**Kick-off: driverless reach truck with a turning clamp**

Foundries and machine shops are asking us for a truck that fetches steel boxes of parts, sets them down and empties them without a driver. We will build a driverless reach truck with a turning clamp. A person must also be able to drive it, standing, for recovery and odd jobs. Plan on 100 a year.

**Loads**
- Boxes 500 to 700 mm wide, 400 mm deep and up to 1,000 mm high, with plain dry sides
- 800 kg gross, centred 200 mm from the rear face
- The sides stand a squeeze of 25 kN

**Work**
- Pick up from the floor, and set down at up to 2.4 m, also on stands with closed fronts
- Boxes may stand 40 mm off their mark sideways
- Turn a box upside down over a hopper, either way, in 15 s
- Travel at 1.5 m/s
- Run 8 h between charges at a mean draw of 2 kW

**Site**
- Indoor concrete, level, with dips of up to 10 mm under any one wheel
- Travelling with a box: at most 2,800 mm long, 1,450 mm wide and 2,950 mm high
- At most 3,500 kg unladen
- The existing charging posts give 48 V and 100 A. They meet the truck's right flank 811 mm above the floor.

**Safety**
- ISO 3691-4 for driverless trucks
- ISO 6055 for overhead protection, with 1,880 mm of headroom
- With the load as far out as it goes, at least 15% of the laden weight stays on the wheels farthest from it

**Money and shop**
- Works cost of 65,000 euros a truck
- We are a plate and welding shop that builds trucks in small series. Tooling for the whole product is capped at 20,000 euros, and we have one boring mill on one shift.

# The design

**What the box asks of the truck**

The box weighs 7.85 kN. Closed-front stands mean that it must come down ahead of the legs; the length limit means that it must travel above them. I put its centre 598 mm ahead of the load wheel axle for handling and 8 mm ahead for travel, a stroke of 590 mm. The tipping moment falls from 4.7 kNm to almost nothing.

With the mast left out, truck and box would be 3,133 mm long. With it in they are 2,543 mm.

**Moving the mast, not the load**

A pantograph on a fixed mast would also give the stroke. It puts the turning torque through hinge pins, and a folded linkage of about 300 mm would use more than the 257 mm of length in hand. So the whole mast rolls on four rollers in channels inside the legs, pushed by one 50 mm cylinder. Rolling resistance at 5% of about 2 t is 1 kN, against 15 kN rated.

**A mast under the height limit**

Serving 2.4 m from the floor with a single mast needs rails to about 3,070 mm: the lower roller starts at 175 mm, and 2,400 mm of travel, 445 mm between rollers and half a roller follow. That is over the 2,950 mm limit, so there are two stages. Two 45 mm plungers raise the inner mast by 1,315 mm, and two leaf chains double this to 2,630 mm.

The plungers lift the 800 kg and about 630 kg of carriage and attachment at two to one, plus an inner mast of about 200 kg: some 30 kN, against 45 kN rated. At 125 mm/s they draw 24 l/min.

Each of the twelve roller stubs also holds a bronze pad, adjusted by a screw, that takes side thrust from a turned load.

**Holding a box by its sides**

A relief valve ahead of the locking valves caps the clamp at 135 bar, where each cylinder pulls 20.1 × 135 / 160 = 17.0 kN. I count on 14 kN at each pad after bush friction. Rubber at a friction of 0.5 then holds 2 × 14 × 0.5 = 14 kN, 1.8 times the weight. An upright box would be safe at the valve block's full 160 bar too, but one on its side could be crushed.

On its side, the lower arm may carry grip and weight together: 21.9 kN, 376 mm from the middle of its shank, or 8.2 kNm of twist. The 38.1 mm S355 plate alone would see about 220 N/mm² in shear, above its yield of about 200. A 12.7 mm doubler welded all round brings this to about 134, away from the hole for the cylinder's rod screw.

Each arm slides on two 63.5 mm bars of its own, in separate rows, so the bars pass each other. Shared evenly, that twist alone bends them with about 163 N/mm². The pads toe in by 7.5 mm, about as much as I expect the arms to spring open.

A flow divider keeps the arms in step, and a valve on each cylinder locks it. A sprung plate between the arms reports that the box is home.

**Turning, tilting and shifting**

A bottom-heavy box can have its centre level with the blades, 536 mm off the turning axis: 4.2 kNm. The clamp's own weight adds an estimated 0.3 kNm. A hydraulic motor and a 61:1 worm slewing drive give 5.8 kNm and hold without a brake. Half a turn takes 10 s.

The load puts 7.85 × 0.768 = 6.0 kNm on the tilt pins, and the attachment's own weight an estimated 2 kNm more. The tilt cylinder, on a 320 mm lever, is rated at 11 kNm. Blocked, it pushes with 49.9 kN, which bends its 22 mm pin with 408 N/mm²; quenched and tempered 42CrMo4 yields at about 750. Its 25 mm eye floats between lugs 27.4 mm apart, so weld scatter cannot bind it.

The attachment slides 50 mm each way on greased bronze. That needs an estimated 7 kN, against 18 kN rated.

**One driven wheel and a rocking axle**

A driven wheel and a caster stand 580 mm apart on a rear rocker. It swings 1.5° each way; a 10 mm dip needs at most 1.1°, with the caster trailing inward. A rigid axle could unload the only wheel that drives, steers and brakes. A spring presses on the drive side.

Traction gives 600 Nm, or 3.6 kN at the 330 mm wheel. Rolling resistance at 2% of 3,900 kg is 0.77 kN. Steering gives 900 Nm; scrubbing the tyre on the spot takes about 430 Nm with half the empty truck on it (15.2 kN × 0.7 × 40 mm). When a stop cuts the power, a spring-applied 4 Nm brake on the steering motor holds the wheel's angle with 4 × 46 × 5.87 = 1,080 Nm; without it the truck could swerve.

**Battery as counterweight**

The 51.2 V, 460 Ah lithium iron phosphate pack holds 23.6 kWh. It weighs 260 kg and sits 1,292 mm behind the load axle, where it gives back 3.3 kNm. Lead-acid of that capacity would weigh about 700 kg and take the truck to some 3,540 kg, over the limit. The pack also gives off no gas at the docks.

**Seeing and stopping**

Five safety scanners cover front, flanks and rear. With the mast in, the truck may do 1.7 m/s. At 1.3 m/s² after 0.2 s it stops in 1.45 m, and the field ends 1.98 m ahead of the box. With the mast out it is held to 0.6 m/s. The clamp turns only at full reach and from carrying height up, where box and arms sweep 243 mm above the floor.

The navigation scanner tops the truck at 2,760 mm, above the lowered mast and the camera.

**Made from plate, machined where it counts**

At 100 a year and 20,000 euros of tooling, casting patterns and injection moulds are out. Frame, mast and clamp are cut plate and sawn sections, welded. The three console covers are vacuum-formed ABS, which needs only simple tools.

Boring-mill time goes to seats that must line up after welding: the steering drive's plate, the slewing drive's face, the clamp plate with its guide blocks, and the arms' sockets. The frame's pivot lugs are reamed singly and welded on a jig bar, which keeps the frame off the mill. One 22 mm pin diameter serves the rocker, the reach and tilt cylinders, the sheaves and the tilt pivot.

Motors, gearboxes, cylinders, valves, bearings, sensors and battery are bought.

**Lines, assembly and service**

Five hoses and cables leave the body through a split frame, hang in a loop to a guide on the mast, and run up it. Three go on over a sheave of 90 mm radius to the carriage. The console is notched below, so it comes off with the lines in place.

The welded frame gets its load wheels, tank, rear axle, and pump and electrics with the battery. Guard, covers and control box follow, then mast, fork frame, shift frame and clamp. The battery rolls out to the left. Lids open on the oil filter, battery plug and caster bearing.

**Check against the brief**

- **Box size:** met. The pads open to 773 mm and close to 453 mm at their tips. The box clears the legs by 45 mm upright, and by about 16 mm tilted fully forward.
- **800 kg:** missed until the arms are stronger, and then to be tested. The sums above leave a margin, but the lower bar takes more than half and the rod screw's hole weakens the shank. In shear the margin is 200 / 134 = 1.5 (1.3 at the 24.8 kN below), where fork arms must bear three times their load. The bars fall short too: 3 × 163 = 489 N/mm², and their soft core yields at about 350. The shank must be made wider toward the box and the bars thicker; how much, with the hole, has to be worked out. So has the pads' toe-in, as stiffer arms spring open less.
- **Squeeze:** met upright, 17.0 kN at most. On its side, the box's lower face may see 21.9 kN at the grip I count on, and 20.1 × 135 / 160 + 7.85 = 24.8 kN if the cylinders' full pull reached the pads: to be tested. Without the relief valve that would be 28.0 kN, too much.
- **Heights:** met. The blades' lower edge runs from 57 to 2,687 mm.
- **Closed-front stands:** met. The box's rear face comes down 246 mm ahead of the legs.
- **Sideways offset:** met, 50 mm.
- **Turning:** half a turn takes 10 s. Whether the low pads hold a 1,000 mm box on its side, with its centre some 365 mm from theirs, is to be tested.
- **Travel speed:** met, 1.7 m/s.
- **Dips:** met, 1.1° of 1.5°.
- **Envelope:** met at 2,543 × 1,294 × 2,760 mm, safety edges included; tilted back, the box makes it 2,587 mm long.
- **Mass:** estimated at 3,100 kg; to be weighed.
- **Running time:** 9.4 h at 2 kW, using 80% of the charge; to be tested.
- **Charging posts:** place met: the contacts are centred at 811 mm on the right flank. Voltage open: sixteen lithium cells in series need about 56 V to fill. The buyer must tell us whether the 48 V posts reach that; if not, the truck needs a step-up charger, which isn't in the model.
- **Rear wheel share:** estimated at 32%; to be weighed.
- **ISO 3691-4 and ISO 6055:** headroom not yet sure: 1,881 mm under the roof's rim as drawn, but weld tolerances can use up that 1 mm in hand. The guard's posts must be made longer, by an amount still to be worked out from those tolerances. The roof plate sits 90 mm higher than it would need to by itself, because the roof's spine and rim hang 50 and 89 mm lower along the stand's left and right edges, and three lamp leads, clipped up against sagging, cross the stand up to 86 mm lower. Braking missed until the load wheels have brakes; stopping, safety functions and guard strength to be tested.
- **100 a year:** processes chosen for it; shop hours not yet planned.
- **Works cost and tooling:** not costed. Plate weldments, formed covers and the shared pin size serve both.

Weak spots, which I accept where no change is named:
- Below a friction of 0.28 the box slips, so oily boxes are excluded. To find them, the truck first lifts each box just clear at two thirds of the grip, where 800 kg need a friction of 0.42, and sets it down if the load camera sees it slip.
- Braking relies on the grip of one wheel. Both load wheels must get spring-applied brakes. Only 37 mm lie between leg beam and load wheel; whether a brake fits there, or the legs must move out into the 78 mm a side that the width limit leaves, has to be worked out.
- At full side shift the open arm passes the reach sensor by 3.8 mm. Lowered and tilted forward, the arms pass the leg tips by about 5 mm. Weld tolerances and roller play have to be added up before release; if they use up either gap, the sensor must sit deeper or the forward tilt be cut.
- An upturned 1,000 mm box cannot go lower than 320 mm.
- The camera rides with the load and needs about 4.74 m of headroom at full lift, and 4.79 m when tilted back. Whether the halls have that above the high stands is still to be asked of the buyer.
- The fork bars measure 407 mm over their lips, as in ISO 2328 class 2, but the lip flanks are square, so standard forks need a fit check.

**Not yet safe to lift and drive among people**

The model that follows still lacks the stronger arms and the load wheels' brakes. Both hold up its release, because someone could be hurt.

design.py (build123d, millimetres) builds the pieces and their assembly, and ends with product, the parts list, where each made piece names the folder of its shop programs. Its other words: bodies: what moves as one, the first standing still; joins: how the copies of a body hold; joints: a tree, each at 0 in the pose drawn; stops: copies that meet at the end of a range; loops: pins that close a linkage; couples: gears, screws, belts and cables; followers: pushed along until they touch; rolls: how it runs on the floor; springs: their two ends; cables: drawn only; order: each copy with the way it comes from, and how far; show: about six seconds of the product at work; along: threaded on before the wire is fixed; carries: the load of its use; yearly: how many are made in a year; spec: the ratings, loads, sizes and flows of such a product; drives: what moves each axis; tools: tool points with their payload; unit: two parts of one bought reducer or screw. Part 1 of 6:

FILE: design.py
"""Driverless stand-on reach truck with a turning clamp. X points to the load, Y to the left, Z up; X = 0 is the load wheel axle."""
import math
from contextlib import contextmanager
from functools import cache

from build123d import *

# ---- Stock
T2, T3, T5, T6, T10, T13, T19, T25, T38 = 1.9, 3.04, 4.76, 6.35, 9.53, 12.7, 19.05, 25.4, 38.1
CLEAR = {3: 3.4, 4: 4.5, 5: 5.5, 6: 6.6, 8: 9, 10: 11, 12: 13.5, 16: 17.5}      # clearance holes
PITCH = {3: 0.5, 4: 0.7, 5: 0.8, 6: 1, 8: 1.25, 10: 1.5, 12: 1.75, 16: 2, 18: 1, 27: 2, 30: 1.5}
PANEL_THREAD, CABLE_HOLE = 18, 23
PORT_THREAD, PORT_FACE, PORT_SINK = 27, 40, 1      # ISO 9974-1 port M27x2: the fitting seals on a milled spot face
OIL_WAY, OIL_WAY_R = 6, 20      # the drillings in the cylinders' end caps, and their distance from the axis
COLLAR_HOLE, COLLAR_FLANGE = 7, 1      # steel collars under the screws in plastic
RING_GRIP, TAPER_GRIP = 0.015, 0.04      # interference of a ball bearing's and a tapered bearing's ring
SIDES = (-1, 1)

# ---- Clevis pins: one size for the rocker, the cylinders, the sheaves and the tilt pivot
PIN_D, PIN_PLAY, BUSH_D, BUSH_L = 22, 0.06, 25, 25
JIG_BORE = 22.225      # the frame's lugs are reamed 7/8 inch singly, and welded on a bar that holds them in line
LUG_OFFSET = T25 / 2 + 1 + T19 / 2      # the middle of a lug from the middle of its clevis
CLEVIS = 2 * LUG_OFFSET + T19
LUG_R, LUG_REACH, SHORT_LUG_REACH = 26, 60, 30
EYE_W = 25      # the cylinders' eyes float on their pins between the welded lugs, so that they cannot bind or load the rods sideways
CLIPS = {PIN_D: (21, 1.2, 1.3, 28), 45: (42.5, 1.75, 2, 55)}      # DIN 471: groove, thickness, groove width, outside

# ---- Legs
WHEEL_D, WHEEL_W, HUB_D, WHEEL_Y = 254, 102, 165.1, 537
LEG_OUT, LEG_TOP, BELLY, LEG_REAR, LEG_BEND = 595, 285, 103, -1720, 10
NOSE_X, TIP_X, TIP_Z, ARCH_R = 70, 152, 234, 135
BEAM_REAR, SOLE_END, AXLE_HOLE, AXLE_COLLAR, KEEL_Z = -1370, -150, 50, 75, 72      # beside the wheel the beam reaches down to KEEL_Z
WHEEL_BEARING = (40, 80, 18)      # 6208
BEARING_SEATS = (-48, 14)      # along the axle from the middle of the wheel
CAP_D, CAP_PCD, CAP_SCREWS, CAP_BOSS, HUB_DISH = 118, 100, 3, (76, 12), (152, 8)      # boss and dish: diameter and depth
DUCT_W, DUCT_H, DUCT_END, COLUMN_D, COLUMN_TOP, TUBE_R, DUCT_R = 25.4, 177.8, -197, 101.6, 1415, 9.5, 8
COLUMN_SENSOR_Z, REFLECTOR, DUCT_WAY = 520, (25, 4), 9      # the sensor stays below the path of the right arm's rod screw
EDGE_LENGTH, EDGE_Z, LEG_SCREWS = 828, 200, [(-1160, 130), (-1037, 245)]
EDGE_RAIL, EDGE_SCREWS = (20, 730, 30, 8), (60, 380, 700)      # from, to, width and height of the rail
BAND_REAR, BAND_R, BAND_H, BAND_Y = -445, 400, 90, 592
SOLE_LIP, BAND_Z = 70, BELLY + 9      # the sole runs on behind the leg, and guards the band's holder from below
FLANK_AT, FLANK_TURN = (-1050, 540), 45      # a scanner looks out from under each leg; its blind sector points to the drive
FLANK_TRAY, FLANK_OPENING = (-114, 72, -88, 45), (-88, 44, -84, 42)      # from the scanner's axis
FLANK_SCREWS = [(x, y) for x in (-102, 60) for y in (-70, 28)]

# ---- Body; X from its rear face
REAR, LENGTH, HALF = -1890, 720, 535
INNER = HALF - T13
DUCT_Y = DUCT_W / 2 - HALF      # duct and column are flush with the side panel, so that the open arm passes them at full side shift
CORNER_R, RETURN_Y = 25, 400
DECK_Z, TOP_Z, CREST_Z = 950, 1230, 1288
FLOOR_Z = 270      # leaves the 1880 of ISO 6055 under the roof's rim
SHOULDER = ((135, TOP_Z), (225, CREST_Z))      # the slope behind the crest of the side panels
PANEL = [(-1, BELLY), (LENGTH, BELLY), (LENGTH, DECK_Z), (686, 1244, 45), (400, CREST_Z, 900), (*SHOULDER[1], 60), SHOULDER[0], (-1, TOP_Z)]
HATCH, SEAM = [(315, 1320), (315, 982), (521, 982), (583, 915), (740, 915), (740, 1320)], 1.5
COVER_FOOT = LEG_TOP + 4      # the seam runs on down from the hatch, and forward along the leg
VENTS = [(472, 1178, 156), (485, 1132, 138), (495, 1085, 120), (506, 1037, 104)]      # middle and length
HATCH_SCREWS, KEY_AT = [(603, 1169), (603, 1033)], (346, 1202)
WINDOW = [(434, 779), (560, 779), (586, 843), (460, 843)]
HANDLE_D, HANDLE_R, HANDLE_X, HANDLE_TOP = 15.875, 20, 18, 1282
PARTITION_X, BAY_Y, SHELF_Z, SHELF_END = 479, -20, 620, 232
BAY_X0, BAY_X1 = PARTITION_X + T13, LENGTH - T13      # the battery bay
FRONT_COVER = (-400, 200, 340, 820)
FRONT_SCREWS = [(y, z) for y in (FRONT_COVER[0] + 15, FRONT_COVER[1] - 15) for z in (360, 580, 800)]
BATTERY_DOOR_SCREWS = [(x, z) for x in (468, 711) for z in (350, 615, 880)]
REAR_DOOR_SCREWS = [(y, z) for y in (BAY_Y + T13 / 2, 425) for z in (380, 780, 1180)]
TOP_SCREWS = [(x, BAY_Y + T13 / 2) for x in (40, 360)] + [(PARTITION_X + T13 / 2, y) for y in (-150, 100, 400)]
CONSOLE_SCREW_Z, CONSOLE_WALL, TAB_HALF, TAB_H = 978, 3.1, 460, 48      # the bulkhead's tab stands behind the console
CONSOLE_SCREWS = [(y, CONSOLE_SCREW_Z) for y in range(-440, 441, 220)]
BUNDLE_Y, BUNDLE_Z, BUNDLE_HOLE = 330, 978, 56      # the lines to the mast
ENTRY, ENTRY_NOTCH, ENTRY_SCREWS = (147, 40, 17), (112, 24), [(-65, 0), (65, 0)]      # they lie in a split frame over an open notch of the bulkhead
ENTRY_LINES = [(20, 7), (40, 16), (-20, 12), (-40, 14), (0, 14)]      # place and diameter: a cable between each two hoses leaves room for their nuts
CONSOLE_NOTCH, CONSOLE_NOTCH_R = (BUNDLE_Y - ENTRY[0] / 2 - 3, BUNDLE_Y + ENTRY[0] / 2 + 3, BUNDLE_Z + ENTRY[1] / 2 + 3 - DECK_Z), 4      # open below: the console comes off alone
DASH_X, DASH_HALF, DASH_LENGTH, DASH_TOP, HUMP_TOP, FLANGE = 514, 84, 448, 96, 134, 18
HOOD_AT, HOOD_HALF, HOOD_LENGTH, HOOD_TOP = (125, 310), 100, 178, 68
HAND_WHEEL_Y, LEVERS = 300, [(506, y) for y in (-395, -335, -275, -215)]
STOP_BUTTONS, HAND_GRIP_AT = [(514, -90), (100, 190)], (38, 25)
DASH_SCREWS = [(x * (DASH_HALF + 10), y) for x in SIDES for y in (-420, 0, 420)]
HOOD_SCREWS = [(x * (HOOD_HALF + 10), y) for x in SIDES for y in (-150, 150)]
FILTER_HATCH, FILTER_LID = (60, 210, 3, 93), (54, 222, -13, 109)      # over the oil filter and the filler
FILTER_LID_SCREWS = [(x, y) for x in (75, 195) for y in (-5, 101)]
PLUG_LID_AT, PLUG_HATCH, PLUG_LID = (-271, 1080), (208, 186), (236, 230)      # from the stand to the battery plug and the main fuse
PLUG_LID_SCREWS = [(0, -104), (0, 104)]

# ---- Overhead guard
POST_X, POST_D, POST_W = 569, 101.6, 50.8
POST_Y = INNER - POST_W / 2
POST_CABLE_Z, POST_DATA_X, POST_DATA_Z = (1165, 1870), 24, (1135, 1830)      # the data leads pass holes of their own
ROOF_Z, RIM_H, ROOF_REAR, ROOF_R, SLATS = 2240, 88.9, -90, 250, (160, 320, 480)
SPINE_Y, ROOF_BAR_H = -60, 50      # the bars end at a spine beside the driver's head
FOOT_SCREWS = [(x, y) for x in (-54, 26) for y in (-84, -48)]      # from the middle of the left post
BOX_X, BOX_Y, BOX_Z, BOX_L, BOX_W, BOX_H, BOX_BEND = 252.5, 120, 1930, 525, 345, 360, 4
PILLAR_D, PILLAR_L = 25.4, 130
BOX_PILLARS = [(x, y) for x in (-180, 150) for y in (60, 280)]
BOX_DOOR_SCREWS = [(x * (BOX_L / 2 - 18), z * (BOX_H / 2 - 18)) for x in (-1, 0, 1) for z in SIDES]
DISPLAY_AT, DISPLAY = (-93, 7), (72, 118)
BOX_INLETS, BOX_OUTLETS = [(280, -60), (250, -60), (250, -100)], [(94, 250), (124, 250), (175, 250)]      # cable holes in the front wall and the top
STALK_AT, STALK_W, STALK_H = (385, 0), 88.9, 325
TOWER_AT, AERIAL_AT, MARKER_AT = (456, -150), (545, 400), (345, -465)
LAMP_X, LAMP_DROP = 436, 69

# ---- Rear axle
DRIVE_X, TRACK, PIVOT_Z, ROCK = 340, 290, 190, 1.5
CHEEKS_X = (190, 415)
PIVOT_WASHER, PIVOT_SHIM, PIVOT_FLOAT = (38, 1.5), 0.9, 0.2      # on each side of each cheek; they take traction and braking
ROCKER_LUG_OFFSET = (T25 + T19 + PIVOT_FLOAT) / 2 + PIVOT_WASHER[1] + PIVOT_SHIM
ROCKER_CLEVIS = 2 * ROCKER_LUG_OFFSET + T19
CASTER_X = sum(CHEEKS_X) / 2
DRIVE_D, DRIVE_W, CASTER_D, CASTER_W, TRAIL = 330, 140, 150, 76, 45
MODULE, RING_TEETH, PINION_TEETH, SHIFT, BACKLASH = 3, 88, 15, 0.3, 0.2
RING_Z, RING_H, RING_BORE, RING_RECESS, PINION_H = 395, 30, 150, 3, 35
PINION_BORE, SPLINE_D, SPLINE_W, SPLINES = 21, 25, 5, 6      # ISO 14 6x21x25
SLEW_BORE, SLEW_D, SLEW_H, SLEW_PITCH, SLEW_STEP = 115, 240, 28, 178, 2      # the steering bearing; its inner ring stands a step higher
MOTOR_PILOT, STEER_PILOT, PILOT_PLAY = 60, 55, 0.03
SKIM, BEARING_SEAT, MOTOR_SEAT = 1, 184, (-100, 100, -210, 100)      # the drive plate's seats are milled after welding
FIXTURE_HOLES = [(-145, -60), (-145, 80), (-20, 150)]
CENTRES = MODULE * (RING_TEETH + PINION_TEETH) / 2
BEARING_Z = RING_Z + RING_H - RING_RECESS
DRIVE_PLATE_Z, DRIVE_PLATE_END = BEARING_Z + SLEW_H + SLEW_STEP - SKIM, 505
SPRING_Z = DRIVE_PLATE_Z + T25
MOTOR_Z = SPRING_Z - SKIM
LAY_Y, BEVEL_Y = 65, 110      # the gearbox's shafts from the steering axis
OUTER_PCD, INNER_PCD, RING_SCREWS, MOTOR_PCD, WHEEL_PCD = 217, 139, 12, 230, 100
STEER_SCREWS = [(x * 44, y * 30) for x in SIDES for y in SIDES]
CASTER_PLATE_Z, CASTER_PLATE_END, CASTER_PCD, FORK_Z, FORK_GAP = 195, -440, 115, 154, 78
LOWER_TAPER, UPPER_TAPER = (35, 72, 18.25), (30, 62, 17.25)      # 30207 and 30206
HOUSING_FOOT, HOUSING_TOP, HOUSING_RIM = -20, 56, 138      # the caster housing, from the underside of its plate
CASTER_SEAL, GREASE_GAP = (45, 72, 7), 3      # the grease enters between the seal and the lower bearing, and rises to the cap
LOWER_TAPER_Z, UPPER_TAPER_Z = CASTER_PLATE_Z + HOUSING_FOOT + CASTER_SEAL[2] + GREASE_GAP, CASTER_PLATE_Z + 31
GREASE_AT = (0, -HOUSING_RIM / 2, HOUSING_FOOT + CASTER_SEAL[2] + GREASE_GAP / 2)
CASTER_HATCH, CASTER_LID, CASTER_LID_PCD = 100, 134, 118      # in the driver's floor, over the kingpin's cap and nut
LONG_CLEVIS = FORK_GAP + 2 * T13
SPRING_AT, SPRING_D, SPRING_WIRE, SPRING_FREE = (195, 455), 70, 11, 166
STOP_W, STOP_H = 40, 25.4

# ---- Hydraulics and electrics in the body
PUMP_AT, MOUNT_H, MOUNT_STUD = (112, 380), 20, 10
PUMP_MOUNTS = [(x * 70, y * 105) for x in SIDES for y in SIDES]
PUMP_MOTOR_SCREWS = [(x * 72, y * 72) for x in SIDES for y in SIDES]
PUMP_PILOT, PUMP_OFFSET = 36.5, -15.6      # European group 2 flange: the shaft lies off the middle of the screws
PUMP_SCREWS = [(x * 35.7, PUMP_OFFSET + y * 48.1) for x in SIDES for y in SIDES]
TANK_AT, TANK_W, TANK_L, TANK_H = (117, 123), 203.2, 254, 440      # 20.8 l; the cylinders draw 5.2 l, which lowers the level by 110
TANK_SCREWS = [(x * 80, y * 105) for x in SIDES for y in SIDES]
FILTER_AT, FILLER_AT, STRAINER_AT, DRAIN_AT = (48, -75), (-30, -75), (-5, 70), (-50, -60)
BAFFLE_H = 260      # between the return pipe and the strainer
PUMP_PORT = 75      # below the pump's flange
CONTROLLER, STEER_CONTROLLER = (155, 212), (128, 180)
CONTROLLERS_Y, STEER_CONTROLLER_Y, CONTROLLER_Z = (235, 420), 72, 1112
WAY_Z, REACH_HOSES_Y = 986, (270, 294)
POWER_WAYS = [(y - 39, WAY_Z) for y in (STEER_CONTROLLER_Y, *CONTROLLERS_Y)] + [(sum(REACH_HOSES_Y) / 2, WAY_Z)]
OIL_Y, OIL_Z, SIGNAL_WAY, KEY_WAY = sum(CONTROLLERS_Y) / 2, (1004, 1042), (147, 1175), (-455, 1202)
FAN_AT, BAY_FAN_AT, HORN_AT, STAND_SENSOR_AT = (-440, 1110), (360, 950), (280, 1110), (250, 560)
ISOLATOR_AT, ISOLATOR, PEDAL_AT, PEDAL, PEDAL_WAY = (-95, 1075), (90, 120), (327, -130), (190, 130), (-35, 1140)
POWER_SLOT = (50, CABLE_HOLE)
DECK_UNITS = {"Battery plug": ((598, -290), (130, 90)), "Main fuse": ((549, -180), (40, 110)), "Main contactor": ((565, -60), (100, 90)),
              "Converter": ((666, -110), (76, 180)), "Junction box": ((660, 130), (80, 150)), "Valve block": ((608, 312), (120, 150)),
              "Steering fuse": ((572, 40), (40, 90)), "Charge contactor": ((668, -430), (70, 76)), "Minus contactor": ((599, -195), (54, 90)),
              "Precharge unit": ((511, -180), (30, 110))}
CHARGE_WAY, FLOOR_WAY, PLUG_WAY = (636, -484), (674, -499), (598, -364)
PLUG_SLOT = (150, 52)      # the battery's half of the plug passes the slot
BATTERY, BATTERY_END, POLE_X = (198, 960, 540), 500, 49
BATTERY_X, BATTERY_Y = (BAY_X0 + BAY_X1) / 2 - 1.5, BATTERY_END - BATTERY[1] / 2
BED_H, BED_HALF, BED_ROLLER_D, BED_ROLLERS = 40, 95, 32, range(-420, 421, 168)      # the battery's roller bed
BED_SCREWS = [(x * 55, y * 336) for x in SIDES for y in SIDES]
BATTERY_Z = LEG_TOP + T13 + BED_H
RETAINER_X, RETAINER_Z = 60, 22      # the retaining bar's screws, from the middle of the battery's lower edge
SCANNER, SCAN_DROP, SCAN_AXIS, SCANNER_WAY = (110, 70), 15, 55, (100, 130)      # a safety scanner's back plate; it scans SCAN_DROP below that, about an axis SCAN_AXIS before it
SCANNER_EARS = [(u * 48, v) for u in SIDES for v in (16, 56)]
FRONT_SCANNER_AT = (85, 165)      # inside each leg's nose: the plane lies at 150, below the load and below the 200 test piece of ISO 3691-4
REAR_SCANNER_Z = BELLY      # its plane lies at 88, below the bumper band
WIRE_ENCODER, WIRE_ANCHOR_H = (60, 90), 12

# ---- Mast; X from the middle of its rails
MAST_X, MAST_HALF, MAST_TOP = -283, 330, 2175
RAIL_D, RAIL_W, RAIL_WALL = 139.7, 50.8, 15.875
ROLLER_D, ROLLER_W, STUB_D, STUB_COLLAR, STUB_HOLE, STUB_SEAT = 107.3, 29.8, 45, 6.5, 24.5, 22
THRUST_D, THRUST_Z, THRUST_PLAY, WEB_GAP = 30, 18, 0.2, 3      # a bronze pad in each stub takes the side load; its screw sets it over 2.5 each way
STAND_OFF = STUB_COLLAR + ROLLER_W + WEB_GAP      # from a roller's plate to the web that it runs against
INNER_HALF = MAST_HALF - RAIL_WALL - STAND_OFF
CARRIAGE_HALF = INNER_HALF - RAIL_WALL - STAND_OFF
BEAM_Y = MAST_HALF + T25 + STAND_OFF + RAIL_WALL
CHANNEL_Z, CHANNEL_X = 190, (-1310, -30)
BASE_Z, SLED_FRONT, REACH_ROLLERS = 75, 253, (-357, 153)
FOOT_Z, SLED_REAR = BASE_Z + T25, REACH_ROLLERS[0] - 55
REACH_ENCODER_AT, REACH_WIRE_Z = (530, -MAST_HALF - T25 / 2), 230      # from the body's rear face; its wire ends on the right sled side's tail, behind all that lifts
REACH, REACH_PINS = 590, 1310
REACH_PORTS, TILT_PORTS = (42, REACH + 88), (35.5, 101)      # from a barrel's eye: in its end caps, beyond the piston's travel
REACH_Z, ROD_PIN_X = FOOT_Z + LUG_REACH, SLED_FRONT - T19 - LUG_R
DROP, RISE = 165, 1150      # the inner mast from carrying height, where the blades clear the legs; at full reach they come down to 57 above the floor
STROKE, RAM_AT, RAM_D, RAM_L = DROP + RISE, (-122, 292), 70, 1540
LOWER_TIE_Z, MID_TIE_Z, TOP_TIE_Z, HEAD_Z, BAND_DEPTH = 1433, 1600, 1995, 2135, 70
STAY_AT, STAY_D = (-205, 292), 31.75
INNER_FOOT, INNER_ROLLERS, INNER_TIES, INNER_TIE_HALF = 280, (350, 825), (495, 1315), 240
HEAD_REAR, HEAD_HALF, HEAD_DEPTH = -162, MAST_HALF - 4, 110      # the head sinks through the top tie
SHEAVE_X, SHEAVE_R, CHAIN_D, CHAIN_W, CHAIN_Y = -85, 48, 14, 21, 150
SHEAVE_Z = HEAD_Z - LUG_REACH
HOSE_D, HOSES_Y, HOSE_GROOVE, HOSE_SHEAVE_W = 14, (-20, 0, 20), 16, 64
HOSE_SHEAVE_R = 90      # 7.5 diameters of the cable; the hoses may bend to 40
HOSE_SHEAVE_X = SHEAVE_X - SHEAVE_R + HOSE_SHEAVE_R
HOSE_GUIDE_AT, HOSE_GUIDE_Z = (30, 390), 780      # beside the left rail: with the mast in, the loop has 327 of room and a radius of 105
MANIFOLD_AT, MANIFOLD, LIFT_ENCODER_AT = (-175, 120), (50, 90), (-145, -85)
CARRIAGE_ROLLERS, ANCHOR_Z, ANCHOR_RISE = (505, 950), 730, 18
TILT_X, TILT_Z, TILT_RANGE = 113, 990, (-4, 2)
TILT_RAM_Z, TILT_RAM_PINS = ANCHOR_Z - LUG_REACH, 150

# ---- Fork frame and side shift; X from the face of the bars
BARS_X, BARS_HALF, BAR_H, BARS_BOTTOM = -100, 400, 88.9, 625      # fully lowered, the bars stay above the legs
BARS_OVER, LIP_W, LIP_H = 407, 16, 13      # ISO 2328 class 2; the lip's 20 degree flank is square
BARS_TOP = BARS_BOTTOM + BARS_OVER
HOOK_W, HOOK_D, HOOK_H, HOOK_DEPTH, HOOK_SCREW_Z = 80, 50.8, 44.45, 12, 17
LINER_W, LINER_H, LINER_WALL, LINER_PIN = 25.4, 15.875, 4.4, 5      # a greased bronze channel in each hook slides on the lip
HOOK_GROOVE = LINER_W      # the liner is tapped in without play, so that the groove's flanks back its walls
UPPER_HOOK_Y, LOWER_HOOK_Y, HOOK_SCREW_Y = 220, 80, 22
BACK_X = 15
LIP_X = -BACK_X - LIP_W / 2      # the middle of the lip from a hook's face
SIDE_SHIFT, SHIFT_RAM_Z, SHIFT_RAM_Y = 50, 825, -90
MAST_HOSES_Z, VALVE_HOSES_Z = SHIFT_RAM_Z - 65, 570      # the hoses from the mast pass the shift plate, and leave through the right side
ROD_SHOULDER = 20      # the shift rod floats on a shoulder screw in a wider hole, so that it takes no side load
RAM_BORE, RAM_ROD, RAM_BLOCK, RAM_CAP, RAM_PISTON = 50, 30, 75, 22.5, 30      # the block cylinders of side shift and clamp
RAM_AXIS = RAM_BLOCK / 2      # from a block cylinder's foot to its rod
FRAME_Y, FRAME_TOP, FACE_X = 139.5, 1470, 90
STILE_W = 56
SHIFT_ENCODER_AT = (STILE_W / 2 - BARS_HALF, 788)
ATTACH_VALVES_AT, ATTACH_VALVES = (135, 690), (150, 130)
BRACKET_X, BRACKET_W, BRACKET_TOP, BRACKET_REACH, CAMERA_L = 210, 50.8, 2425, 437, 70
BRACKET_SCREWS = [(x, y) for x in (-45, 0) for y in (-55, 55)]

# ---- Rotator and clamp; X from the back of the clamp plate, Z from the axis
AXIS_Z, CLAMP_X, CLAMP_T = 990, 145, T25      # fully lowered and tilted forward, the arms pass the legs' tips
UNION_D, UNION_SQUARE, UNION_FLOAT = 80, 40, 1      # the union's square floats in the clamp plate, which only turns it
SLEW_SEAT, SLEW_SPIGOT, SLEW_RING_D, SLEW_RECESS = 316, (100, 5), 210, 3      # machined seats centre housing, union and clamp plate on one axis
SLEW_X = BARS_X + FACE_X + T25 - SKIM
SLEW_L = CLAMP_X + SLEW_RECESS - SLEW_X
SLEW_BASE_PCD, SLEW_RING_PCD, SLEW_SCREWS, WORM_AT, WORM_HALF, WORM_RATIO = 230, 170, 12, (53, 178), 150, 61
GUIDE_D, GUIDE_L, GUIDE_BORE, GUIDE_ROWS = 63.5, 475, 68.26, {-1: (250, -290), 1: (350, -190)}      # each arm has two bars of its own
BLOCKS_Y, BLOCK_D, BLOCK_W = (160, -50), 101.6, 50.8      # toward the bar's arm
GUIDE_X = CLAMP_T + BLOCK_D / 2
ARM_Y, ARM_HALF, ARM_TIP, BLADE_H, CLAMP_TRAVEL, SHANK = 400, 603, 523, 134, 160, (28, 127)
BOSS_D, BOSS_L, BOSS_BEVEL = 95, 50.8, 14      # the bevel takes a full-penetration weld, whose root is bored out
SOCKET_D, SOCKET_SINK = GUIDE_D - 0.04, 27      # a bar is pressed 88.9 deep through boss and arm, and screwed to the doubler: 4.1 kNm bear with 53 N/mm2
ROD_SEAT, ROD_HOLE, BALL_WASHERS, LONG_SHOULDER = (38, 9), 23, 10.6, 40      # a clamp rod pulls through spherical washers, with 0.3 of end play, so that the arm cannot bend it
DOUBLER, DOUBLER_BEVEL = (SHANK[0] + 4, SHANK[1] - 6), 9      # the bevel takes a groove weld, which leads the shank's torque through the doubler
ARM_FIXTURE = {side: (upper - 90, lower + 90) for side, (upper, lower) in GUIDE_ROWS.items()}      # two holes line up arm and doubler, and hold them for boring
PAD_HEEL, PAD_TIP = 6, 13.5      # the pads toe in by 19 mrad, about as far as 14 kN at the load centre springs the arms open
LOAD_CENTRE = 200      # of the rated load, from the contact plate pressed home
DIVIDER_AT, DIVIDER, CLAMP_NODE_AT, CLAMP_NODE, ARM_ENCODER_AT = (172, 60), (100, 130), (-172, 60), (60, 120), (172, -70)
HOLDING_W, HOLDING_H, HOLDING_SCREWS = 30, 42, [(0, y) for y in (40, 195)]
CLAMP_RAM_X, CLAMP_RAM_Z = CLAMP_T + RAM_AXIS, -400
CARRIER_PILLARS = [(y * 115, z) for y in SIDES for z in (-130, 185)]
PLUNGERS = [(y * 40, z) for y in SIDES for z in (-140, 285)]
PLUNGER_D, PLUNGER_L, CONTACT_TRAVEL, CONTACT_SPRING = 16, 100, 15, (23, 2, 128)
PLUNGER_HOLE, PLUNGER_SLOT = 17.5, 21      # the plate hangs in the upper holes and rocks freely; the lower ones are slots
CONTACT_SENSOR_Z, CONTACT_STOP_Z = 115, 40
CARRIER_X, CONTACT_GAP = CLAMP_T + PILLAR_L, PLUNGER_L - T10

# ---- Interface board and its neighbours in the control box
BOARD, BOARD_AT, BOARD_LIFT = (130, 90), (140, 70), 10
BOARD_SCREWS = [(x * (BOARD[0] / 2 - 5), y * (BOARD[1] / 2 - 5)) for x in (-1, 0, 1) for y in SIDES]
BOARD_PLUGS = {"supply": (48, -27), "computer": (-32, -27), "tower": (-35, 27), "blue lamp": (0, 27), "marker lamp": (25, 27)}
BOX_UNITS = {"Vehicle computer": ((-115, 60), (220, 160)), "Safety controller": ((-115, -92), (180, 110)), "Radio": ((100, -92), (90, 110))}

S235, S355, DC01, C45, CRMO = "mild steel S235", "structural steel S355", "steel DC01", "steel C45", "alloy steel 42CrMo4"
YELLOW, DARK, RED, STEEL, ZINC, BLACK, ALLOY = "#dfb21c paint", "#2c2e32 paint", "#c8402e paint", "steel", "zinc steel", "black plastic", "aluminium"
COVER = "#34343c plastic"
UP, DOWN, FORE, AFT, LEFT, RIGHT = (0, 0, 1), (0, 0, -1), (1, 0, 0), (-1, 0, 0), (0, 1, 0), (0, -1, 0)
CUT = Mode.SUBTRACT


# ======== Sketch and feature helpers
def outline(*corners, mode=Mode.ADD):
    """A closed outline in the current sketch, through corners (u, v) or (u, v, radius)."""
    points, runs = [Vector(*c[:2]) for c in corners], []
    for k, (corner, p) in enumerate(zip(corners, points)):
        back, on = (points[k - 1] - p).normalized(), (points[(k + 1) % len(points)] - p).normalized()
        radius, half = corner[2] if len(corner) > 2 else 0, math.radians(back.get_angle(on)) / 2
        tangent = radius / math.tan(half)
        runs.append([p + back * tangent, p + (back + on).normalized() * (radius / math.sin(half) - radius), p + on * tangent] if radius else [p])
    edges = []
    for run, following in zip(runs, runs[1:] + runs[:1]):
        if len(run) > 1:
            edges.append(Edge.make_three_point_arc(*run))
        if (following[0] - run[-1]).length > 1e-6:
            edges.append(Edge.make_line(run[-1], following[0]))
    face = Face(Wire(edges))
    add(face if face.normal_at().Z > 0 else -face, mode=mode)


def panel(u0, u1, v0, v1, r=0, mode=Mode.ADD):
    outline((u0, v0, r), (u1, v0, r), (u1, v1, r), (u0, v1, r), mode=mode)


def symmetric(*corners, about="u"):
    """The corners of one half, followed by their mirror images about the u or v axis."""
    return [*corners, *(((c[0], -c[1]) if about == "u" else (-c[0], c[1])) + c[2:] for c in corners[::-1])]


def holes(d, points):
    with Locations(*points):
        Circle(d / 2, mode=CUT)


def slots(length, width, points, rotation=0):
    with Locations(*points):
        SlotOverall(length, width, rotation=rotation, mode=CUT)


def around(pcd, count, start=0):
    return [(pcd / 2 * math.cos(a), pcd / 2 * math.sin(a)) for a in (math.radians(start + 360 * k / count) for k in range(count))]


def shifted(at, points):
    return [(at[0] + u, at[1] + v) for u, v in points]


def flipped(points):
    """The holes of a unit that hangs upside down."""
    return [(u, -v) for u, v in points]


def ears(size, count=4):
    """The fixing holes of a bought unit's base: at its corners, or across one diagonal."""
    u, v = size[0] / 2 - 7, size[1] / 2 - 7
    return [(-u, -v), (u, v), (u, -v), (-u, v)][:count]


def aim(at, way, across=None):
    """The place of a piece whose Z axis points that way."""
    return Plane(at, x_dir=across or (LEFT if abs(way[0]) > 0.9 else FORE), z_dir=way).location


def rod(d, start, way, length, mode=Mode.ADD):
    add(Solid.make_cylinder(d / 2, length, Plane(start, z_dir=way)), mode=mode)


def disc(d, z0, z1, at=((0, 0),), mode=Mode.ADD):
    add([Solid.make_cylinder(d / 2, z1 - z0, Plane((*p, z0))) for p in at], mode=mode)


def block(x0, x1, y0, y1, z0, z1, r=0, mode=Mode.ADD):
    with BuildSketch(Plane.XY.offset(z0)) as plan:
        panel(x0, x1, y0, y1, r)
    extrude(plan.sketch, z1 - z0, mode=mode)


def turned(*profile, mode=Mode.ADD):
    """Revolves the profile (diameter, z) about Z."""
    with BuildSketch(Plane.XZ) as half:
        outline(*[(p[0] / 2, *p[1:]) for p in profile])
    revolve(half.sketch, Axis.Z, mode=mode)


def core_of(d):
    return round(d - PITCH[d] + 0.01, 1)


def blind_thread(d, start, way, depth):
    """A tapped hole, with its core drilled three pitches deeper."""
    core, plane = core_of(d), Plane(start, z_dir=way)
    rod(d, start, way, depth, CUT)
    rod(core, start, way, depth + 3 * PITCH[d], CUT)
    add(Solid.make_cone(core / 2, 0, core / 2 / math.tan(math.radians(59)), plane.offset(depth + 3 * PITCH[d])), mode=CUT)


def lead_in(part, d):
    """Chamfers both mouths of every bore of that diameter."""
    chamfer([e for e in part.edges().filter_by(GeomType.CIRCLE) if e.is_closed and abs(e.radius - d / 2) < 0.001], 0.5)


def tube(w, h, wall, r=TUBE_R):
    RectangleRounded(w, h, r)
    RectangleRounded(w - 2 * wall, h - 2 * wall, r - wall, mode=CUT)


def rail_section():
    """Mast channel: its back on the u axis, open toward +v."""
    panel(-RAIL_D / 2, RAIL_D / 2, 0, RAIL_W)
    panel(-RAIL_D / 2 + RAIL_WALL, RAIL_D / 2 - RAIL_WALL, RAIL_WALL, RAIL_W + 1, mode=CUT)


def tip_diameter(teeth, shift):
    return MODULE * (teeth + 2 + 2 * shift)


def spur_teeth(teeth, shift):
    """Involute teeth of 20 degrees, the first on the u axis."""
    pressure, pitch = math.radians(20), MODULE * teeth / 2
    base, tip, root = pitch * math.cos(pressure), tip_diameter(teeth, shift) / 2, pitch - MODULE * (1.25 - shift)
    involute = lambda a: math.tan(a) - a
    thick = MODULE * (math.pi / 2 + 2 * shift * math.tan(pressure)) - BACKLASH
    half = lambda r: thick / (2 * pitch) + involute(pressure) - involute(math.acos(min(base / r, 1)))
    polar = lambda r, a: Vector(r * math.cos(a), r * math.sin(a))
    radii, edges = [root + (tip - root) * k / 6 for k in range(7)], []
    for middle in (2 * math.pi * k / teeth for k in range(teeth)):
        rising, falling = [polar(r, middle - half(r)) for r in radii], [polar(r, middle + half(r)) for r in radii[::-1]]
        edges += [Edge.make_spline(rising), Edge.make_three_point_arc(rising[-1], polar(tip, middle), falling[0]), Edge.make_spline(falling),
                  Edge.make_three_point_arc(falling[-1], polar(root, middle + math.pi / teeth), polar(root, middle + 2 * math.pi / teeth - half(root)))]
    add(Face(Wire(edges)))


# ======== The list of pieces
pieces = {}


def made(name, material, finish, **more):
    pieces[name] = {"folder": name.lower().replace(" ", "_"), "material": material, "finish": finish, **more}
    return cache


def bought(name, what, finish, grams=None, threads=(), **more):
    pieces[name] = {"bought": what, "finish": finish, **({"grams": grams} if grams else {}), **({"threads": list(threads)} if threads else {}), **more}
    return cache


def thread(d, starts, way, length, male=False):
    return [{"male": male, "d": d, "pitch": PITCH[d], "from": list(p), "to": [c + w * length for c, w in zip(p, way)]} for p in starts]


def level(points, z):
    return [(*p, z) for p in points]


# ======== Legs
@made("Leg beam", S355, YELLOW)
def make_leg_beam():
    with BuildPart() as part:
        with BuildSketch(Plane.XZ):
            outline((BEAM_REAR, BELLY), (-120, BELLY, 60), (-40, KEEL_Z, 50), (45, KEEL_Z, 50), (TIP_X - 50, BELLY, 30), (TIP_X, TIP_Z - 50, 30), (TIP_X, TIP_Z), (NOSE_X, LEG_TOP), (BEAM_REAR, LEG_TOP))
            holes(AXLE_HOLE, [(0, WHEEL_D / 2)])
        extrude(amount=T38 / 2, both=True)
        for x, z in shifted(FRONT_SCANNER_AT, SCANNER_EARS):
            rod(6, (x, -T38 / 2, z), LEFT, T38, CUT)
    return part.part


def leg_cover(side):
    """Outer wall and top of a leg in one bend; Y = 0 is its outer face."""
    width, bend = LEG_OUT - BEAM_Y - T38, LEG_BEND + T6
    with BuildPart() as part:
        with BuildSketch(Plane.YZ.offset(LEG_REAR)):
            outline((0, BELLY), (0, LEG_TOP, bend), (-side * width, LEG_TOP), (-side * width, LEG_TOP - T6), (-side * T6, LEG_TOP - T6, LEG_BEND), (-side * T6, BELLY))
        extrude(amount=TIP_X - LEG_REAR)
        with BuildSketch(Plane.XZ):      # wheel arch and nose
            with Locations((0, WHEEL_D / 2)):
                Circle(ARCH_R)
            outline((0, 0), (TIP_X + 20, 0), (TIP_X + 20, LEG_TOP + 1), (NOSE_X, LEG_TOP + 1), (NOSE_X, LEG_TOP - bend - 1), (NOSE_X + 30, LEG_TOP - bend - 1),
                    (TIP_X, TIP_Z, 6), (TIP_X - 14, TIP_Z - 44, 6), (0, TIP_Z - 20))
        extrude(amount=width + 1, both=True, mode=CUT)
        block(LEG_REAR - 1, REAR + LENGTH, -side * (LEG_OUT - HALF), -side * (width + 1), BELLY, LEG_TOP + 1, mode=CUT)      # room for the body
        for x, z in LEG_SCREWS + [(LEG_REAR + 5 + x, EDGE_Z) for x in EDGE_SCREWS]:
            rod(6, (x, -T6, z), LEFT, 2 * T6, CUT)
    return part.part


@made("Right leg cover", S235, YELLOW)
def make_right_leg_cover():
    return leg_cover(-1)


@made("Left leg cover", S235, YELLOW)
def make_left_leg_cover():
    return leg_cover(1)


@made("Leg sole", S235, YELLOW)
def make_leg_sole():
    narrow, wide = LEG_OUT - T6 - HALF, LEG_OUT - T6 - BEAM_Y - T38
    with BuildPart() as part:
        with BuildSketch():
            outline((LEG_REAR - SOLE_LIP, 0, 10), (SOLE_END, 0), (SOLE_END, -wide), (REAR + LENGTH, -wide), (REAR + LENGTH, -narrow), (LEG_REAR - SOLE_LIP, -narrow))
            scanner = (FLANK_AT[0], FLANK_AT[1] + T6 - LEG_OUT)
            with Locations(scanner):
                panel(*FLANK_OPENING, 10, CUT)
            holes(6, shifted(scanner, FLANK_SCREWS))
        extrude(amount=T6 / 2, both=True)
    return part.part


@made("Scanner tray", S235, DARK)
def make_scanner_tray():
    with BuildPart() as part:
        with BuildSketch():
            panel(*FLANK_TRAY, 8)
            holes(74, [(0, 0)])
            holes(CLEAR[6], FLANK_SCREWS)
        extrude(amount=T6 / 2, both=True)
    return part.part


@made("Scanner bracket", S235, DARK)
def make_scanner_bracket():
    with BuildPart() as part:
        with BuildSketch():
            panel(-SCANNER[0] / 2, SCANNER[0] / 2, 0, SCANNER[1])
            holes(6, SCANNER_EARS)
        extrude(amount=-T6)
    return part.part


@made("Leg end", S235, YELLOW)
def make_leg_end():
    with BuildPart() as part:
        with BuildSketch(Plane.YZ):
            outline((0, T6), (0, LEG_TOP - T6 - BELLY, LEG_BEND + 0.5), (HALF + T6 - LEG_OUT, LEG_TOP - T6 - BELLY), (HALF + T6 - LEG_OUT, T6))
        extrude(amount=T6 / 2, both=True)
    return part.part


NOSE_SLOPE = math.degrees(math.atan2(LEG_TOP - TIP_Z, TIP_X - NOSE_X))


@made("Leg nose", S235, YELLOW)
def make_leg_nose():
    half = (LEG_OUT - T6 - BEAM_Y - T38) / 2
    with BuildPart() as part:
        with BuildSketch():
            panel(5, math.hypot(LEG_TOP - TIP_Z, TIP_X - NOSE_X), -half, half)
        extrude(amount=-T6)
    return part.part


@made("Reach channel", S355, YELLOW)
def make_reach_channel():
    with BuildPart() as part:
        with BuildSketch():
            rail_section()
        extrude(amount=(CHANNEL_X[1] - CHANNEL_X[0]) / 2, both=True)
    return part.part


AXLE_SEAT = WHEEL_Y + BEARING_SEATS[0] - BEAM_Y - T38
AXLE_END = WHEEL_Y + BEARING_SEATS[1] + WHEEL_BEARING[2] - 0.5 - BEAM_Y - T38


@made("Load axle", S355, YELLOW)
def make_load_axle():      # welded all round at its collar, with a throat of 8, and at its inner end
    seat = WHEEL_BEARING[0] - 0.01
    with BuildPart() as part:
        turned((0, 2 - T38), (AXLE_HOLE - 2.5, 2 - T38), (AXLE_HOLE - 0.5, 3 - T38), (AXLE_HOLE - 0.5, 0), (AXLE_COLLAR, 0), (AXLE_COLLAR, 20), (50, 32), (50, AXLE_SEAT),
               (seat, AXLE_SEAT), (seat, AXLE_END - 1), (seat - 2, AXLE_END), (0, AXLE_END))
        blind_thread(12, (0, 0, AXLE_END), DOWN, 28)
    return part.part


CAP_Z, CAP_HOLES = WHEEL_W / 2 - HUB_DISH[1], around(CAP_PCD, CAP_SCREWS, 75)


@made("Load wheel hub", C45, DARK)
def make_load_wheel_hub():
    half, seat, land = WHEEL_W / 2, WHEEL_BEARING[1] - RING_GRIP, (BEARING_SEATS[0] + WHEEL_BEARING[2], BEARING_SEATS[1])
    with BuildPart() as part:
        turned((seat + 2, -half), (HUB_D - 2, -half), (HUB_D, 1 - half), (HUB_D, half - 1), (HUB_D - 2, half), (HUB_DISH[0], half), (HUB_DISH[0] - 4, CAP_Z), (seat + 2, CAP_Z), (seat, CAP_Z - 1),
               (seat, land[1]), (seat - 8, land[1]), (seat - 8, land[0]), (seat, land[0]), (seat, 1 - half))
        for p in CAP_HOLES:
            blind_thread(6, (*p, CAP_Z), DOWN, 12)
    return part.part


@made("Wheel spacer", S355, STEEL)
def make_wheel_spacer():
    length = BEARING_SEATS[1] - BEARING_SEATS[0] - WHEEL_BEARING[2]
    with BuildPart() as part:
        turned((41.5, 0), (49, 0), (50, 0.5), (50, length - 0.5), (49, length), (41.5, length), (40.5, length - 0.5), (40.5, 0.5))
    return part.part


@made("Axle washer", S235, ZINC)
def make_axle_washer():
    with BuildPart() as part:
        with BuildSketch():
            Circle(25)
            holes(CLEAR[12], [(0, 0)])
        extrude(amount=T6)
    return part.part


@made("Hub cap", S235, DARK)
def make_hub_cap():
    boss, high = CAP_BOSS
    with BuildPart() as part:
        turned((boss - 12, 0), (CAP_D, 0), (CAP_D, 4), (boss, 4), (boss - 2, high - 2), (boss - 6, high), (0, high), (0, high - 3), (boss - 12, high - 3))
        disc(CLEAR[6], 0, 4, CAP_HOLES, CUT)
    return part.part


DUCT_L = DUCT_END - T5 - REAR - LENGTH
COLUMN_L = COLUMN_TOP - T5 - LEG_TOP - DUCT_H


@made("Duct", S235, YELLOW)
def make_duct():
    with BuildPart() as part:
        with BuildSketch(Plane.YZ):
            tube(DUCT_W, DUCT_H, T5, DUCT_R)
        extrude(amount=-DUCT_L)
        rod(DUCT_WAY, (-COLUMN_D / 2, 0, 0), UP, DUCT_H, CUT)
    return part.part


@made("Column", S235, YELLOW)
def make_column():
    with BuildPart() as part:
        with BuildSketch():
            tube(COLUMN_D, DUCT_W, T5, DUCT_R)
        extrude(amount=COLUMN_L)
        rod(PANEL_THREAD, (0, 0, COLUMN_SENSOR_Z - LEG_TOP - DUCT_H), LEFT, DUCT_W, CUT)
    return part.part


# ======== Body
SWITCH_X, SWITCH_Z = LEG_REAR - REAR - 47, BAND_Z + BAND_H / 2
SWITCH_SCREWS, BAND_SCREWS = [(-28, 0), (28, 0)], [(0, -24), (0, 24)]


def side_panel(side):
    """The plate of a side panel, bent round the rear corner; Y = 0 is its outer face."""
    with BuildSketch() as plan:
        outline((LENGTH, 0), (0, 0, CORNER_R + T13), (0, side * (RETURN_Y - HALF)), (T13, side * (RETURN_Y - HALF)), (T13, -side * T13, CORNER_R), (LENGTH, -side * T13))
    extrude(plan.sketch, CREST_Z + 1)
    with BuildSketch(Plane.XZ) as view:
        outline(*PANEL)
        holes(6, shifted((SWITCH_X, SWITCH_Z), SWITCH_SCREWS))
        holes(13.5, [(SWITCH_X, SWITCH_Z)])
    extrude(view.sketch, HALF, both=True, mode=Mode.INTERSECT)


@made("Right side panel", S235, YELLOW)
def make_right_side_panel():
    with BuildPart() as part:
        side_panel(-1)
        with BuildSketch(Plane.XZ):
            outline(HATCH[0], (HATCH[0][0], COVER_FOOT, 3), (HATCH[-1][0], COVER_FOOT), HATCH[-1])
        extrude(amount=T13, both=True, mode=CUT)
    return part.part


@made("Side cover", S235, YELLOW)
def make_side_cover():      # welded from inside, so that its seams stay open
    rear, (_, top) = HATCH[0][0] + SEAM, HATCH[1]
    with BuildPart() as part:
        with BuildSketch(Plane.XZ):
            outline((rear, top), *HATCH[2:4], (LENGTH, HATCH[3][1]), (LENGTH, COVER_FOOT + SEAM), (rear, COVER_FOOT + SEAM, 2))
            outline(*[(*p, 8) for p in WINDOW], mode=CUT)
        extrude(amount=-T13)
    return part.part


@made("Left side panel", S235, YELLOW)
def make_left_side_panel():
    with BuildPart() as part:
        side_panel(1)
        with BuildSketch(Plane.XZ):      # the battery rolls out through this side
            panel(BAY_X0 + 1, BAY_X1 - 4, LEG_TOP + T13 - 3, DECK_Z - T19 - 2, 2)
            with Locations(*BATTERY_DOOR_SCREWS):
                Circle(3)
        extrude(amount=T13, both=True, mode=CUT)
        for y, z in REAR_DOOR_SCREWS[3:]:
            rod(6, (0, y - HALF, z), FORE, T13, CUT)
    return part.part


@made("Side hatch", S235, YELLOW)
def make_side_hatch():
    with BuildPart() as part:
        with BuildSketch(Plane.XZ.shift_origin((-POST_X, 0, -DECK_Z))):
            outline(*PANEL)
            outline(*[(x + SEAM, z + SEAM) for x, z in HATCH], mode=Mode.INTERSECT)
            for x, z, length in VENTS:
                with Locations((x, z)):
                    SlotOverall(length, 13, rotation=-4.5, mode=CUT)
            holes(CLEAR[6], HATCH_SCREWS)
            holes(PANEL_THREAD, [KEY_AT])
        extrude(amount=-T13)
    return part.part


def handle_path():
    """The grab handle's corners (x, z): it stands on the panel's top edge and lands square on the slope."""
    (x0, z0), (x1, z1) = SHOULDER
    slope = math.atan2(z1 - z0, x1 - x0)
    foot = (x0 + 16 * math.cos(slope) - HANDLE_X, 16 * math.sin(slope))
    top = HANDLE_TOP - TOP_Z
    return [(0, 0), (0, top), (foot[0] - (top - foot[1]) * math.tan(slope), top), foot]


@made("Grab handle", S235, DARK)
def make_grab_handle():
    with BuildPart() as part:
        with BuildLine(Plane.XZ):
            FilletPolyline(*handle_path(), radius=HANDLE_R)
        with BuildSketch():
            Circle(HANDLE_D / 2)
        sweep()
    return part.part


@made("Battery floor", S355, YELLOW)
def make_battery_floor():
    with BuildPart() as part:
        with BuildSketch():
            panel(0, BAY_X1 - BAY_X0, -INNER, INNER)
            holes(5, shifted((REACH_ENCODER_AT[0] - BAY_X0, REACH_ENCODER_AT[1]), flipped(ears(WIRE_ENCODER, 2))))
            slots(*POWER_SLOT, [(FLOOR_WAY[0] - BAY_X0, FLOOR_WAY[1])])
            holes(8, shifted((BATTERY_X - BAY_X0, BATTERY_Y), BED_SCREWS))
        extrude(amount=T13)
    return part.part


@made("Battery stop", S235, YELLOW)
def make_battery_stop():
    with BuildPart() as part:
        with BuildSketch(Plane.XZ):
            panel(-65, 65, 0, BED_H + 50)
        extrude(amount=T13)
    return part.part


RETAINER_SCREWS = [(x * RETAINER_X, z * RETAINER_Z) for x in SIDES for z in SIDES]

@made("Retaining bar", S235, RED)
def make_retaining_bar():      # ties the battery to the end of its bed
    with BuildPart() as part:
        with BuildSketch():
            RectangleRounded(2 * RETAINER_X + 40, 2 * RETAINER_Z + 32, 8)
            holes(CLEAR[10], RETAINER_SCREWS)
        extrude(amount=T10)
    return part.part


@made("Bulkhead", S235, YELLOW)
def make_bulkhead():
    y0, y1, z0, z1 = FRONT_COVER
    with BuildPart() as part:
        with BuildSketch(Plane.YZ):
            outline(*symmetric((INNER, LEG_TOP), (INNER, DECK_Z), (TAB_HALF, DECK_Z), (TAB_HALF, DECK_Z + TAB_H, 8), about="v"))
            panel(BUNDLE_Y - ENTRY_NOTCH[0] / 2, BUNDLE_Y + ENTRY_NOTCH[0] / 2, BUNDLE_Z - ENTRY_NOTCH[1] / 2, DECK_Z + 2 * TAB_H, 5, CUT)
            panel(y0 + 35, y1 - 35, z0 + 35, z1 - 35, 25, CUT)
            holes(6, FRONT_SCREWS)
            holes(5, CONSOLE_SCREWS + shifted((BUNDLE_Y, BUNDLE_Z), ENTRY_SCREWS))
            slots(2 * DUCT_WAY + 8, 13, [(-INNER - 4, LEG_TOP + DUCT_H / 2)])      # opens into the duct
        extrude(amount=T13)
    return part.part


CHARGE_SCREWS = [(PARTITION_X + T13 / 2, z) for z in (793, 829)]
FAN_SCREWS = [(u * 41.25, v * 41.25) for u in SIDES for v in SIDES]


@made("Partition", S235, DARK)
def make_partition():
    with BuildPart() as part:
        with BuildSketch(Plane.YZ):
            panel(-INNER, INNER, LEG_TOP, TOP_Z)
            panel(-INNER, 2 * BAY_Y, FLOOR_Z - T13, LEG_TOP)
            panel(TRACK - 150, TRACK + 160, 0, RING_Z + 12, 25, CUT)      # the drive swings through here
            slots(*POWER_SLOT, [*POWER_WAYS, ISOLATOR_AT])
            holes(6, shifted(ISOLATOR_AT, ears(ISOLATOR)))
            slots(OIL_Z[1] - OIL_Z[0] + 24, 24, [(OIL_Y, sum(OIL_Z) / 2)], 90)
            slots(64, 24, [SIGNAL_WAY], 90)
            holes(13.5, [KEY_WAY, PEDAL_WAY])
            with Locations(PLUG_LID_AT):
                RectangleRounded(*PLUG_HATCH, 25, mode=CUT)
            holes(6, shifted(PLUG_LID_AT, PLUG_LID_SCREWS))
            holes(84, [FAN_AT])
            holes(4, shifted(FAN_AT, FAN_SCREWS))
            holes(6, [p for y in CONTROLLERS_Y for p in shifted((y, CONTROLLER_Z), ears(CONTROLLER))] + shifted((STEER_CONTROLLER_Y, CONTROLLER_Z), ears(STEER_CONTROLLER)))
        extrude(amount=T13)
        for _, y in TOP_SCREWS[2:]:
            blind_thread(6, (T13 / 2, y, TOP_Z), DOWN, 14)
        for _, z in CHARGE_SCREWS:
            blind_thread(5, (T13 / 2, -INNER, z), LEFT, 13)
    return part.part


@made("Plug lid", DC01, DARK)
def make_plug_lid():
    with BuildPart() as part:
        with BuildSketch():
            RectangleRounded(*PLUG_LID, 20)
            holes(CLEAR[6], PLUG_LID_SCREWS)
        extrude(amount=T3)
    return part.part


@made("Deck", S235, DARK)
def make_deck():
    with BuildPart() as part:
        with BuildSketch(Plane.XY.shift_origin((-BAY_X0, 0, 0))):
            panel(BAY_X0, BAY_X1, -INNER, INNER)
            holes(12, [(POST_X + x, s * (POST_Y + y)) for x, y in FOOT_SCREWS for s in SIDES])
            holes(6, [p for at, size in DECK_UNITS.values() for p in shifted(at, ears(size, 2))])
            holes(CABLE_HOLE, [CHARGE_WAY])
            slots(*POWER_SLOT, [FLOOR_WAY])
            with Locations(PLUG_WAY):
                RectangleRounded(*PLUG_SLOT, 12, mode=CUT)
        extrude(amount=-T19)
    return part.part


@made("Skirt", S235, YELLOW)
def make_skirt():
    with BuildPart() as part:
        with BuildSketch(Plane.YZ):
            panel(-RETURN_Y, RETURN_Y, BELLY, FLOOR_Z)
            holes(CABLE_HOLE, [SCANNER_WAY])
        extrude(amount=T38)
        for y, z in shifted((0, REAR_SCANNER_Z), SCANNER_EARS):
            blind_thread(6, (0, y, z), FORE, 14)
    return part.part


@made("Floor", S235, DARK)
def make_floor():
    with BuildPart() as part:
        with BuildSketch():
            outline((T38, BAY_Y + T13), (PARTITION_X, BAY_Y + T13), (PARTITION_X, -INNER), (T13, -INNER, CORNER_R + 1), (T13, -RETURN_Y), (T38, -RETURN_Y))
            holes(6, shifted(PEDAL_AT, ears(PEDAL)))
            holes(CASTER_HATCH, [(CASTER_X, -TRACK)])
            holes(5, shifted((CASTER_X, -TRACK), around(CASTER_LID_PCD, 3)))
        extrude(amount=-T13)
    return part.part


@made("Caster lid", DC01, DARK)
def make_caster_lid():
    with BuildPart() as part:
        with BuildSketch():
            Circle(CASTER_LID / 2)
            holes(CLEAR[5], around(CASTER_LID_PCD, 3))
        extrude(amount=T3)
    return part.part


@made("Bay wall", S235, DARK)
def make_bay_wall():
    with BuildPart() as part:
        with BuildSketch(Plane.XZ):
            panel(0, PARTITION_X, FLOOR_Z, TOP_Z)
            holes(8, [HORN_AT])
            holes(84, [BAY_FAN_AT])
            holes(4, shifted(BAY_FAN_AT, FAN_SCREWS))
            holes(PANEL_THREAD, [STAND_SENSOR_AT])
        extrude(amount=T13 / 2, both=True)
        for x, _ in TOP_SCREWS[:2]:
            blind_thread(6, (x, 0, TOP_Z), DOWN, 14)
        for _, z in REAR_DOOR_SCREWS[:3]:
            blind_thread(6, (0, 0, z), FORE, 12)
    return part.part


@made("Pump shelf", S235, DARK)
def make_pump_shelf():
    with BuildPart() as part:
        with BuildSketch():
            outline((T13, BAY_Y + T13), (SHELF_END, BAY_Y + T13), (SHELF_END, INNER), (T13, INNER, CORNER_R + 1))
            holes(146, shifted(PUMP_AT, [(0, PUMP_OFFSET)]))
            holes(48, shifted(TANK_AT, [STRAINER_AT, DRAIN_AT]))
            holes(8, shifted(PUMP_AT, PUMP_MOUNTS))
            holes(CLEAR[8], shifted(TANK_AT, TANK_SCREWS))
        extrude(amount=T13)
    return part.part


@made("Rocker lug", S355, DARK)
def make_rocker_lug():
    top = FLOOR_Z - T13 - PIVOT_Z
    with BuildPart() as part:
        with BuildSketch(Plane.YZ):
            outline((-120, top), (BAY_Y + T13 - 6, top), (38, 10, 30), (34, -36, 30), (-36, -36, 30))
            holes(JIG_BORE, [(0, 0)])
        extrude(amount=T19 / 2, both=True)
        lead_in(part, JIG_BORE)
    return part.part


@made("Rocker stop", S235, DARK)
def make_rocker_stop():
    with BuildPart() as part:
        with BuildSketch(Plane.YZ):
            panel(0, STOP_W, 0, STOP_H)
        extrude(amount=T13 / 2, both=True)
    return part.part


@made("Spring seat", S235, DARK)
def make_spring_seat():
    with BuildPart() as part:
        with BuildSketch():
            Circle(SPRING_D / 2 - SPRING_WIRE - 4)
        extrude(amount=T13)
    return part.part


@made("Reach lug", S355, YELLOW)
def make_reach_lug():
    with BuildPart() as part:
        with BuildSketch(Plane.XZ):
            outline((-LUG_R, LEG_TOP - REACH_Z), (-LUG_R, -LUG_R, 25), (LUG_R, -LUG_R, 25), (LUG_R, 45, 10), (170, 100), (170, LEG_TOP - REACH_Z))
            holes(JIG_BORE, [(0, 0)])
        extrude(amount=T19 / 2, both=True)
        lead_in(part, JIG_BORE)
    return part.part


def lug(reach):
    with BuildPart() as part:
        with BuildSketch(Plane.XZ):
            outline((-LUG_R, reach), (-LUG_R, -LUG_R, 25), (LUG_R, -LUG_R, 25), (LUG_R, reach))
            holes(PIN_D, [(0, 0)])
        extrude(amount=T19 / 2, both=True)
        lead_in(part, PIN_D)
    return part.part


@made("Lug", S355, DARK)
def make_lug():
    return lug(LUG_REACH)


@made("Short lug", S355, DARK)
def make_short_lug():
    return lug(SHORT_LUG_REACH)


def headed_pin(grip):
    """A pin whose head bears at z = 0, with a DIN 471 groove beyond its grip."""
    d, (groove, _, width, _) = PIN_D - PIN_PLAY, CLIPS[PIN_D]
    end = -grip - width - 4
    with BuildPart() as part:
        turned((0, 5), (26, 5), (28, 4), (28, 0), (d, 0), (d, -grip), (groove, -grip), (groove, -grip - width), (d, -grip - width), (d, end + 1), (d - 2, end), (0, end))
    return part.part


@made("Clevis pin", CRMO, STEEL)
def make_clevis_pin():
    return headed_pin(CLEVIS + 0.5)


@made("Rocker pin", CRMO, STEEL)
def make_rocker_pin():
    return headed_pin(ROCKER_CLEVIS + 0.5)


@made("Long pin", CRMO, STEEL)
def make_long_pin():
    return headed_pin(LONG_CLEVIS + 0.5)


@made("Front cover", DC01, YELLOW)
def make_front_cover():
    with BuildPart() as part:
        with BuildSketch(Plane.YZ):
            panel(*FRONT_COVER, 15)
            holes(CLEAR[6], FRONT_SCREWS)
        extrude(amount=T3)
    return part.part


@made("Battery door", DC01, YELLOW)
def make_battery_door():
    with BuildPart() as part:
        with BuildSketch(Plane.XZ.shift_origin((-BAY_X0, 0, 0))):
            panel(BATTERY_DOOR_SCREWS[0][0] - 12, LENGTH, LEG_TOP + 3, DECK_Z - 5, 8)
            holes(CLEAR[6], BATTERY_DOOR_SCREWS)
            for k in range(4):
                with Locations((598, 905 - 22 * k)):
                    SlotOverall(130, 8, mode=CUT)
        extrude(amount=-T3)
    return part.part


@made("Rear door", DC01, YELLOW)
def make_rear_door():
    with BuildPart() as part:
        with BuildSketch(Plane.YZ):
            panel(BAY_Y - 5, 440, FLOOR_Z + 2, TOP_Z - 2, 10)
            holes(CLEAR[6], REAR_DOOR_SCREWS)
            with Locations((325, 900)):      # the motor bay's air leaves past the pump motor
                with GridLocations(0, 28, 1, 16):
                    SlotOverall(140, 9, mode=CUT)
        extrude(amount=-T3)
    return part.part
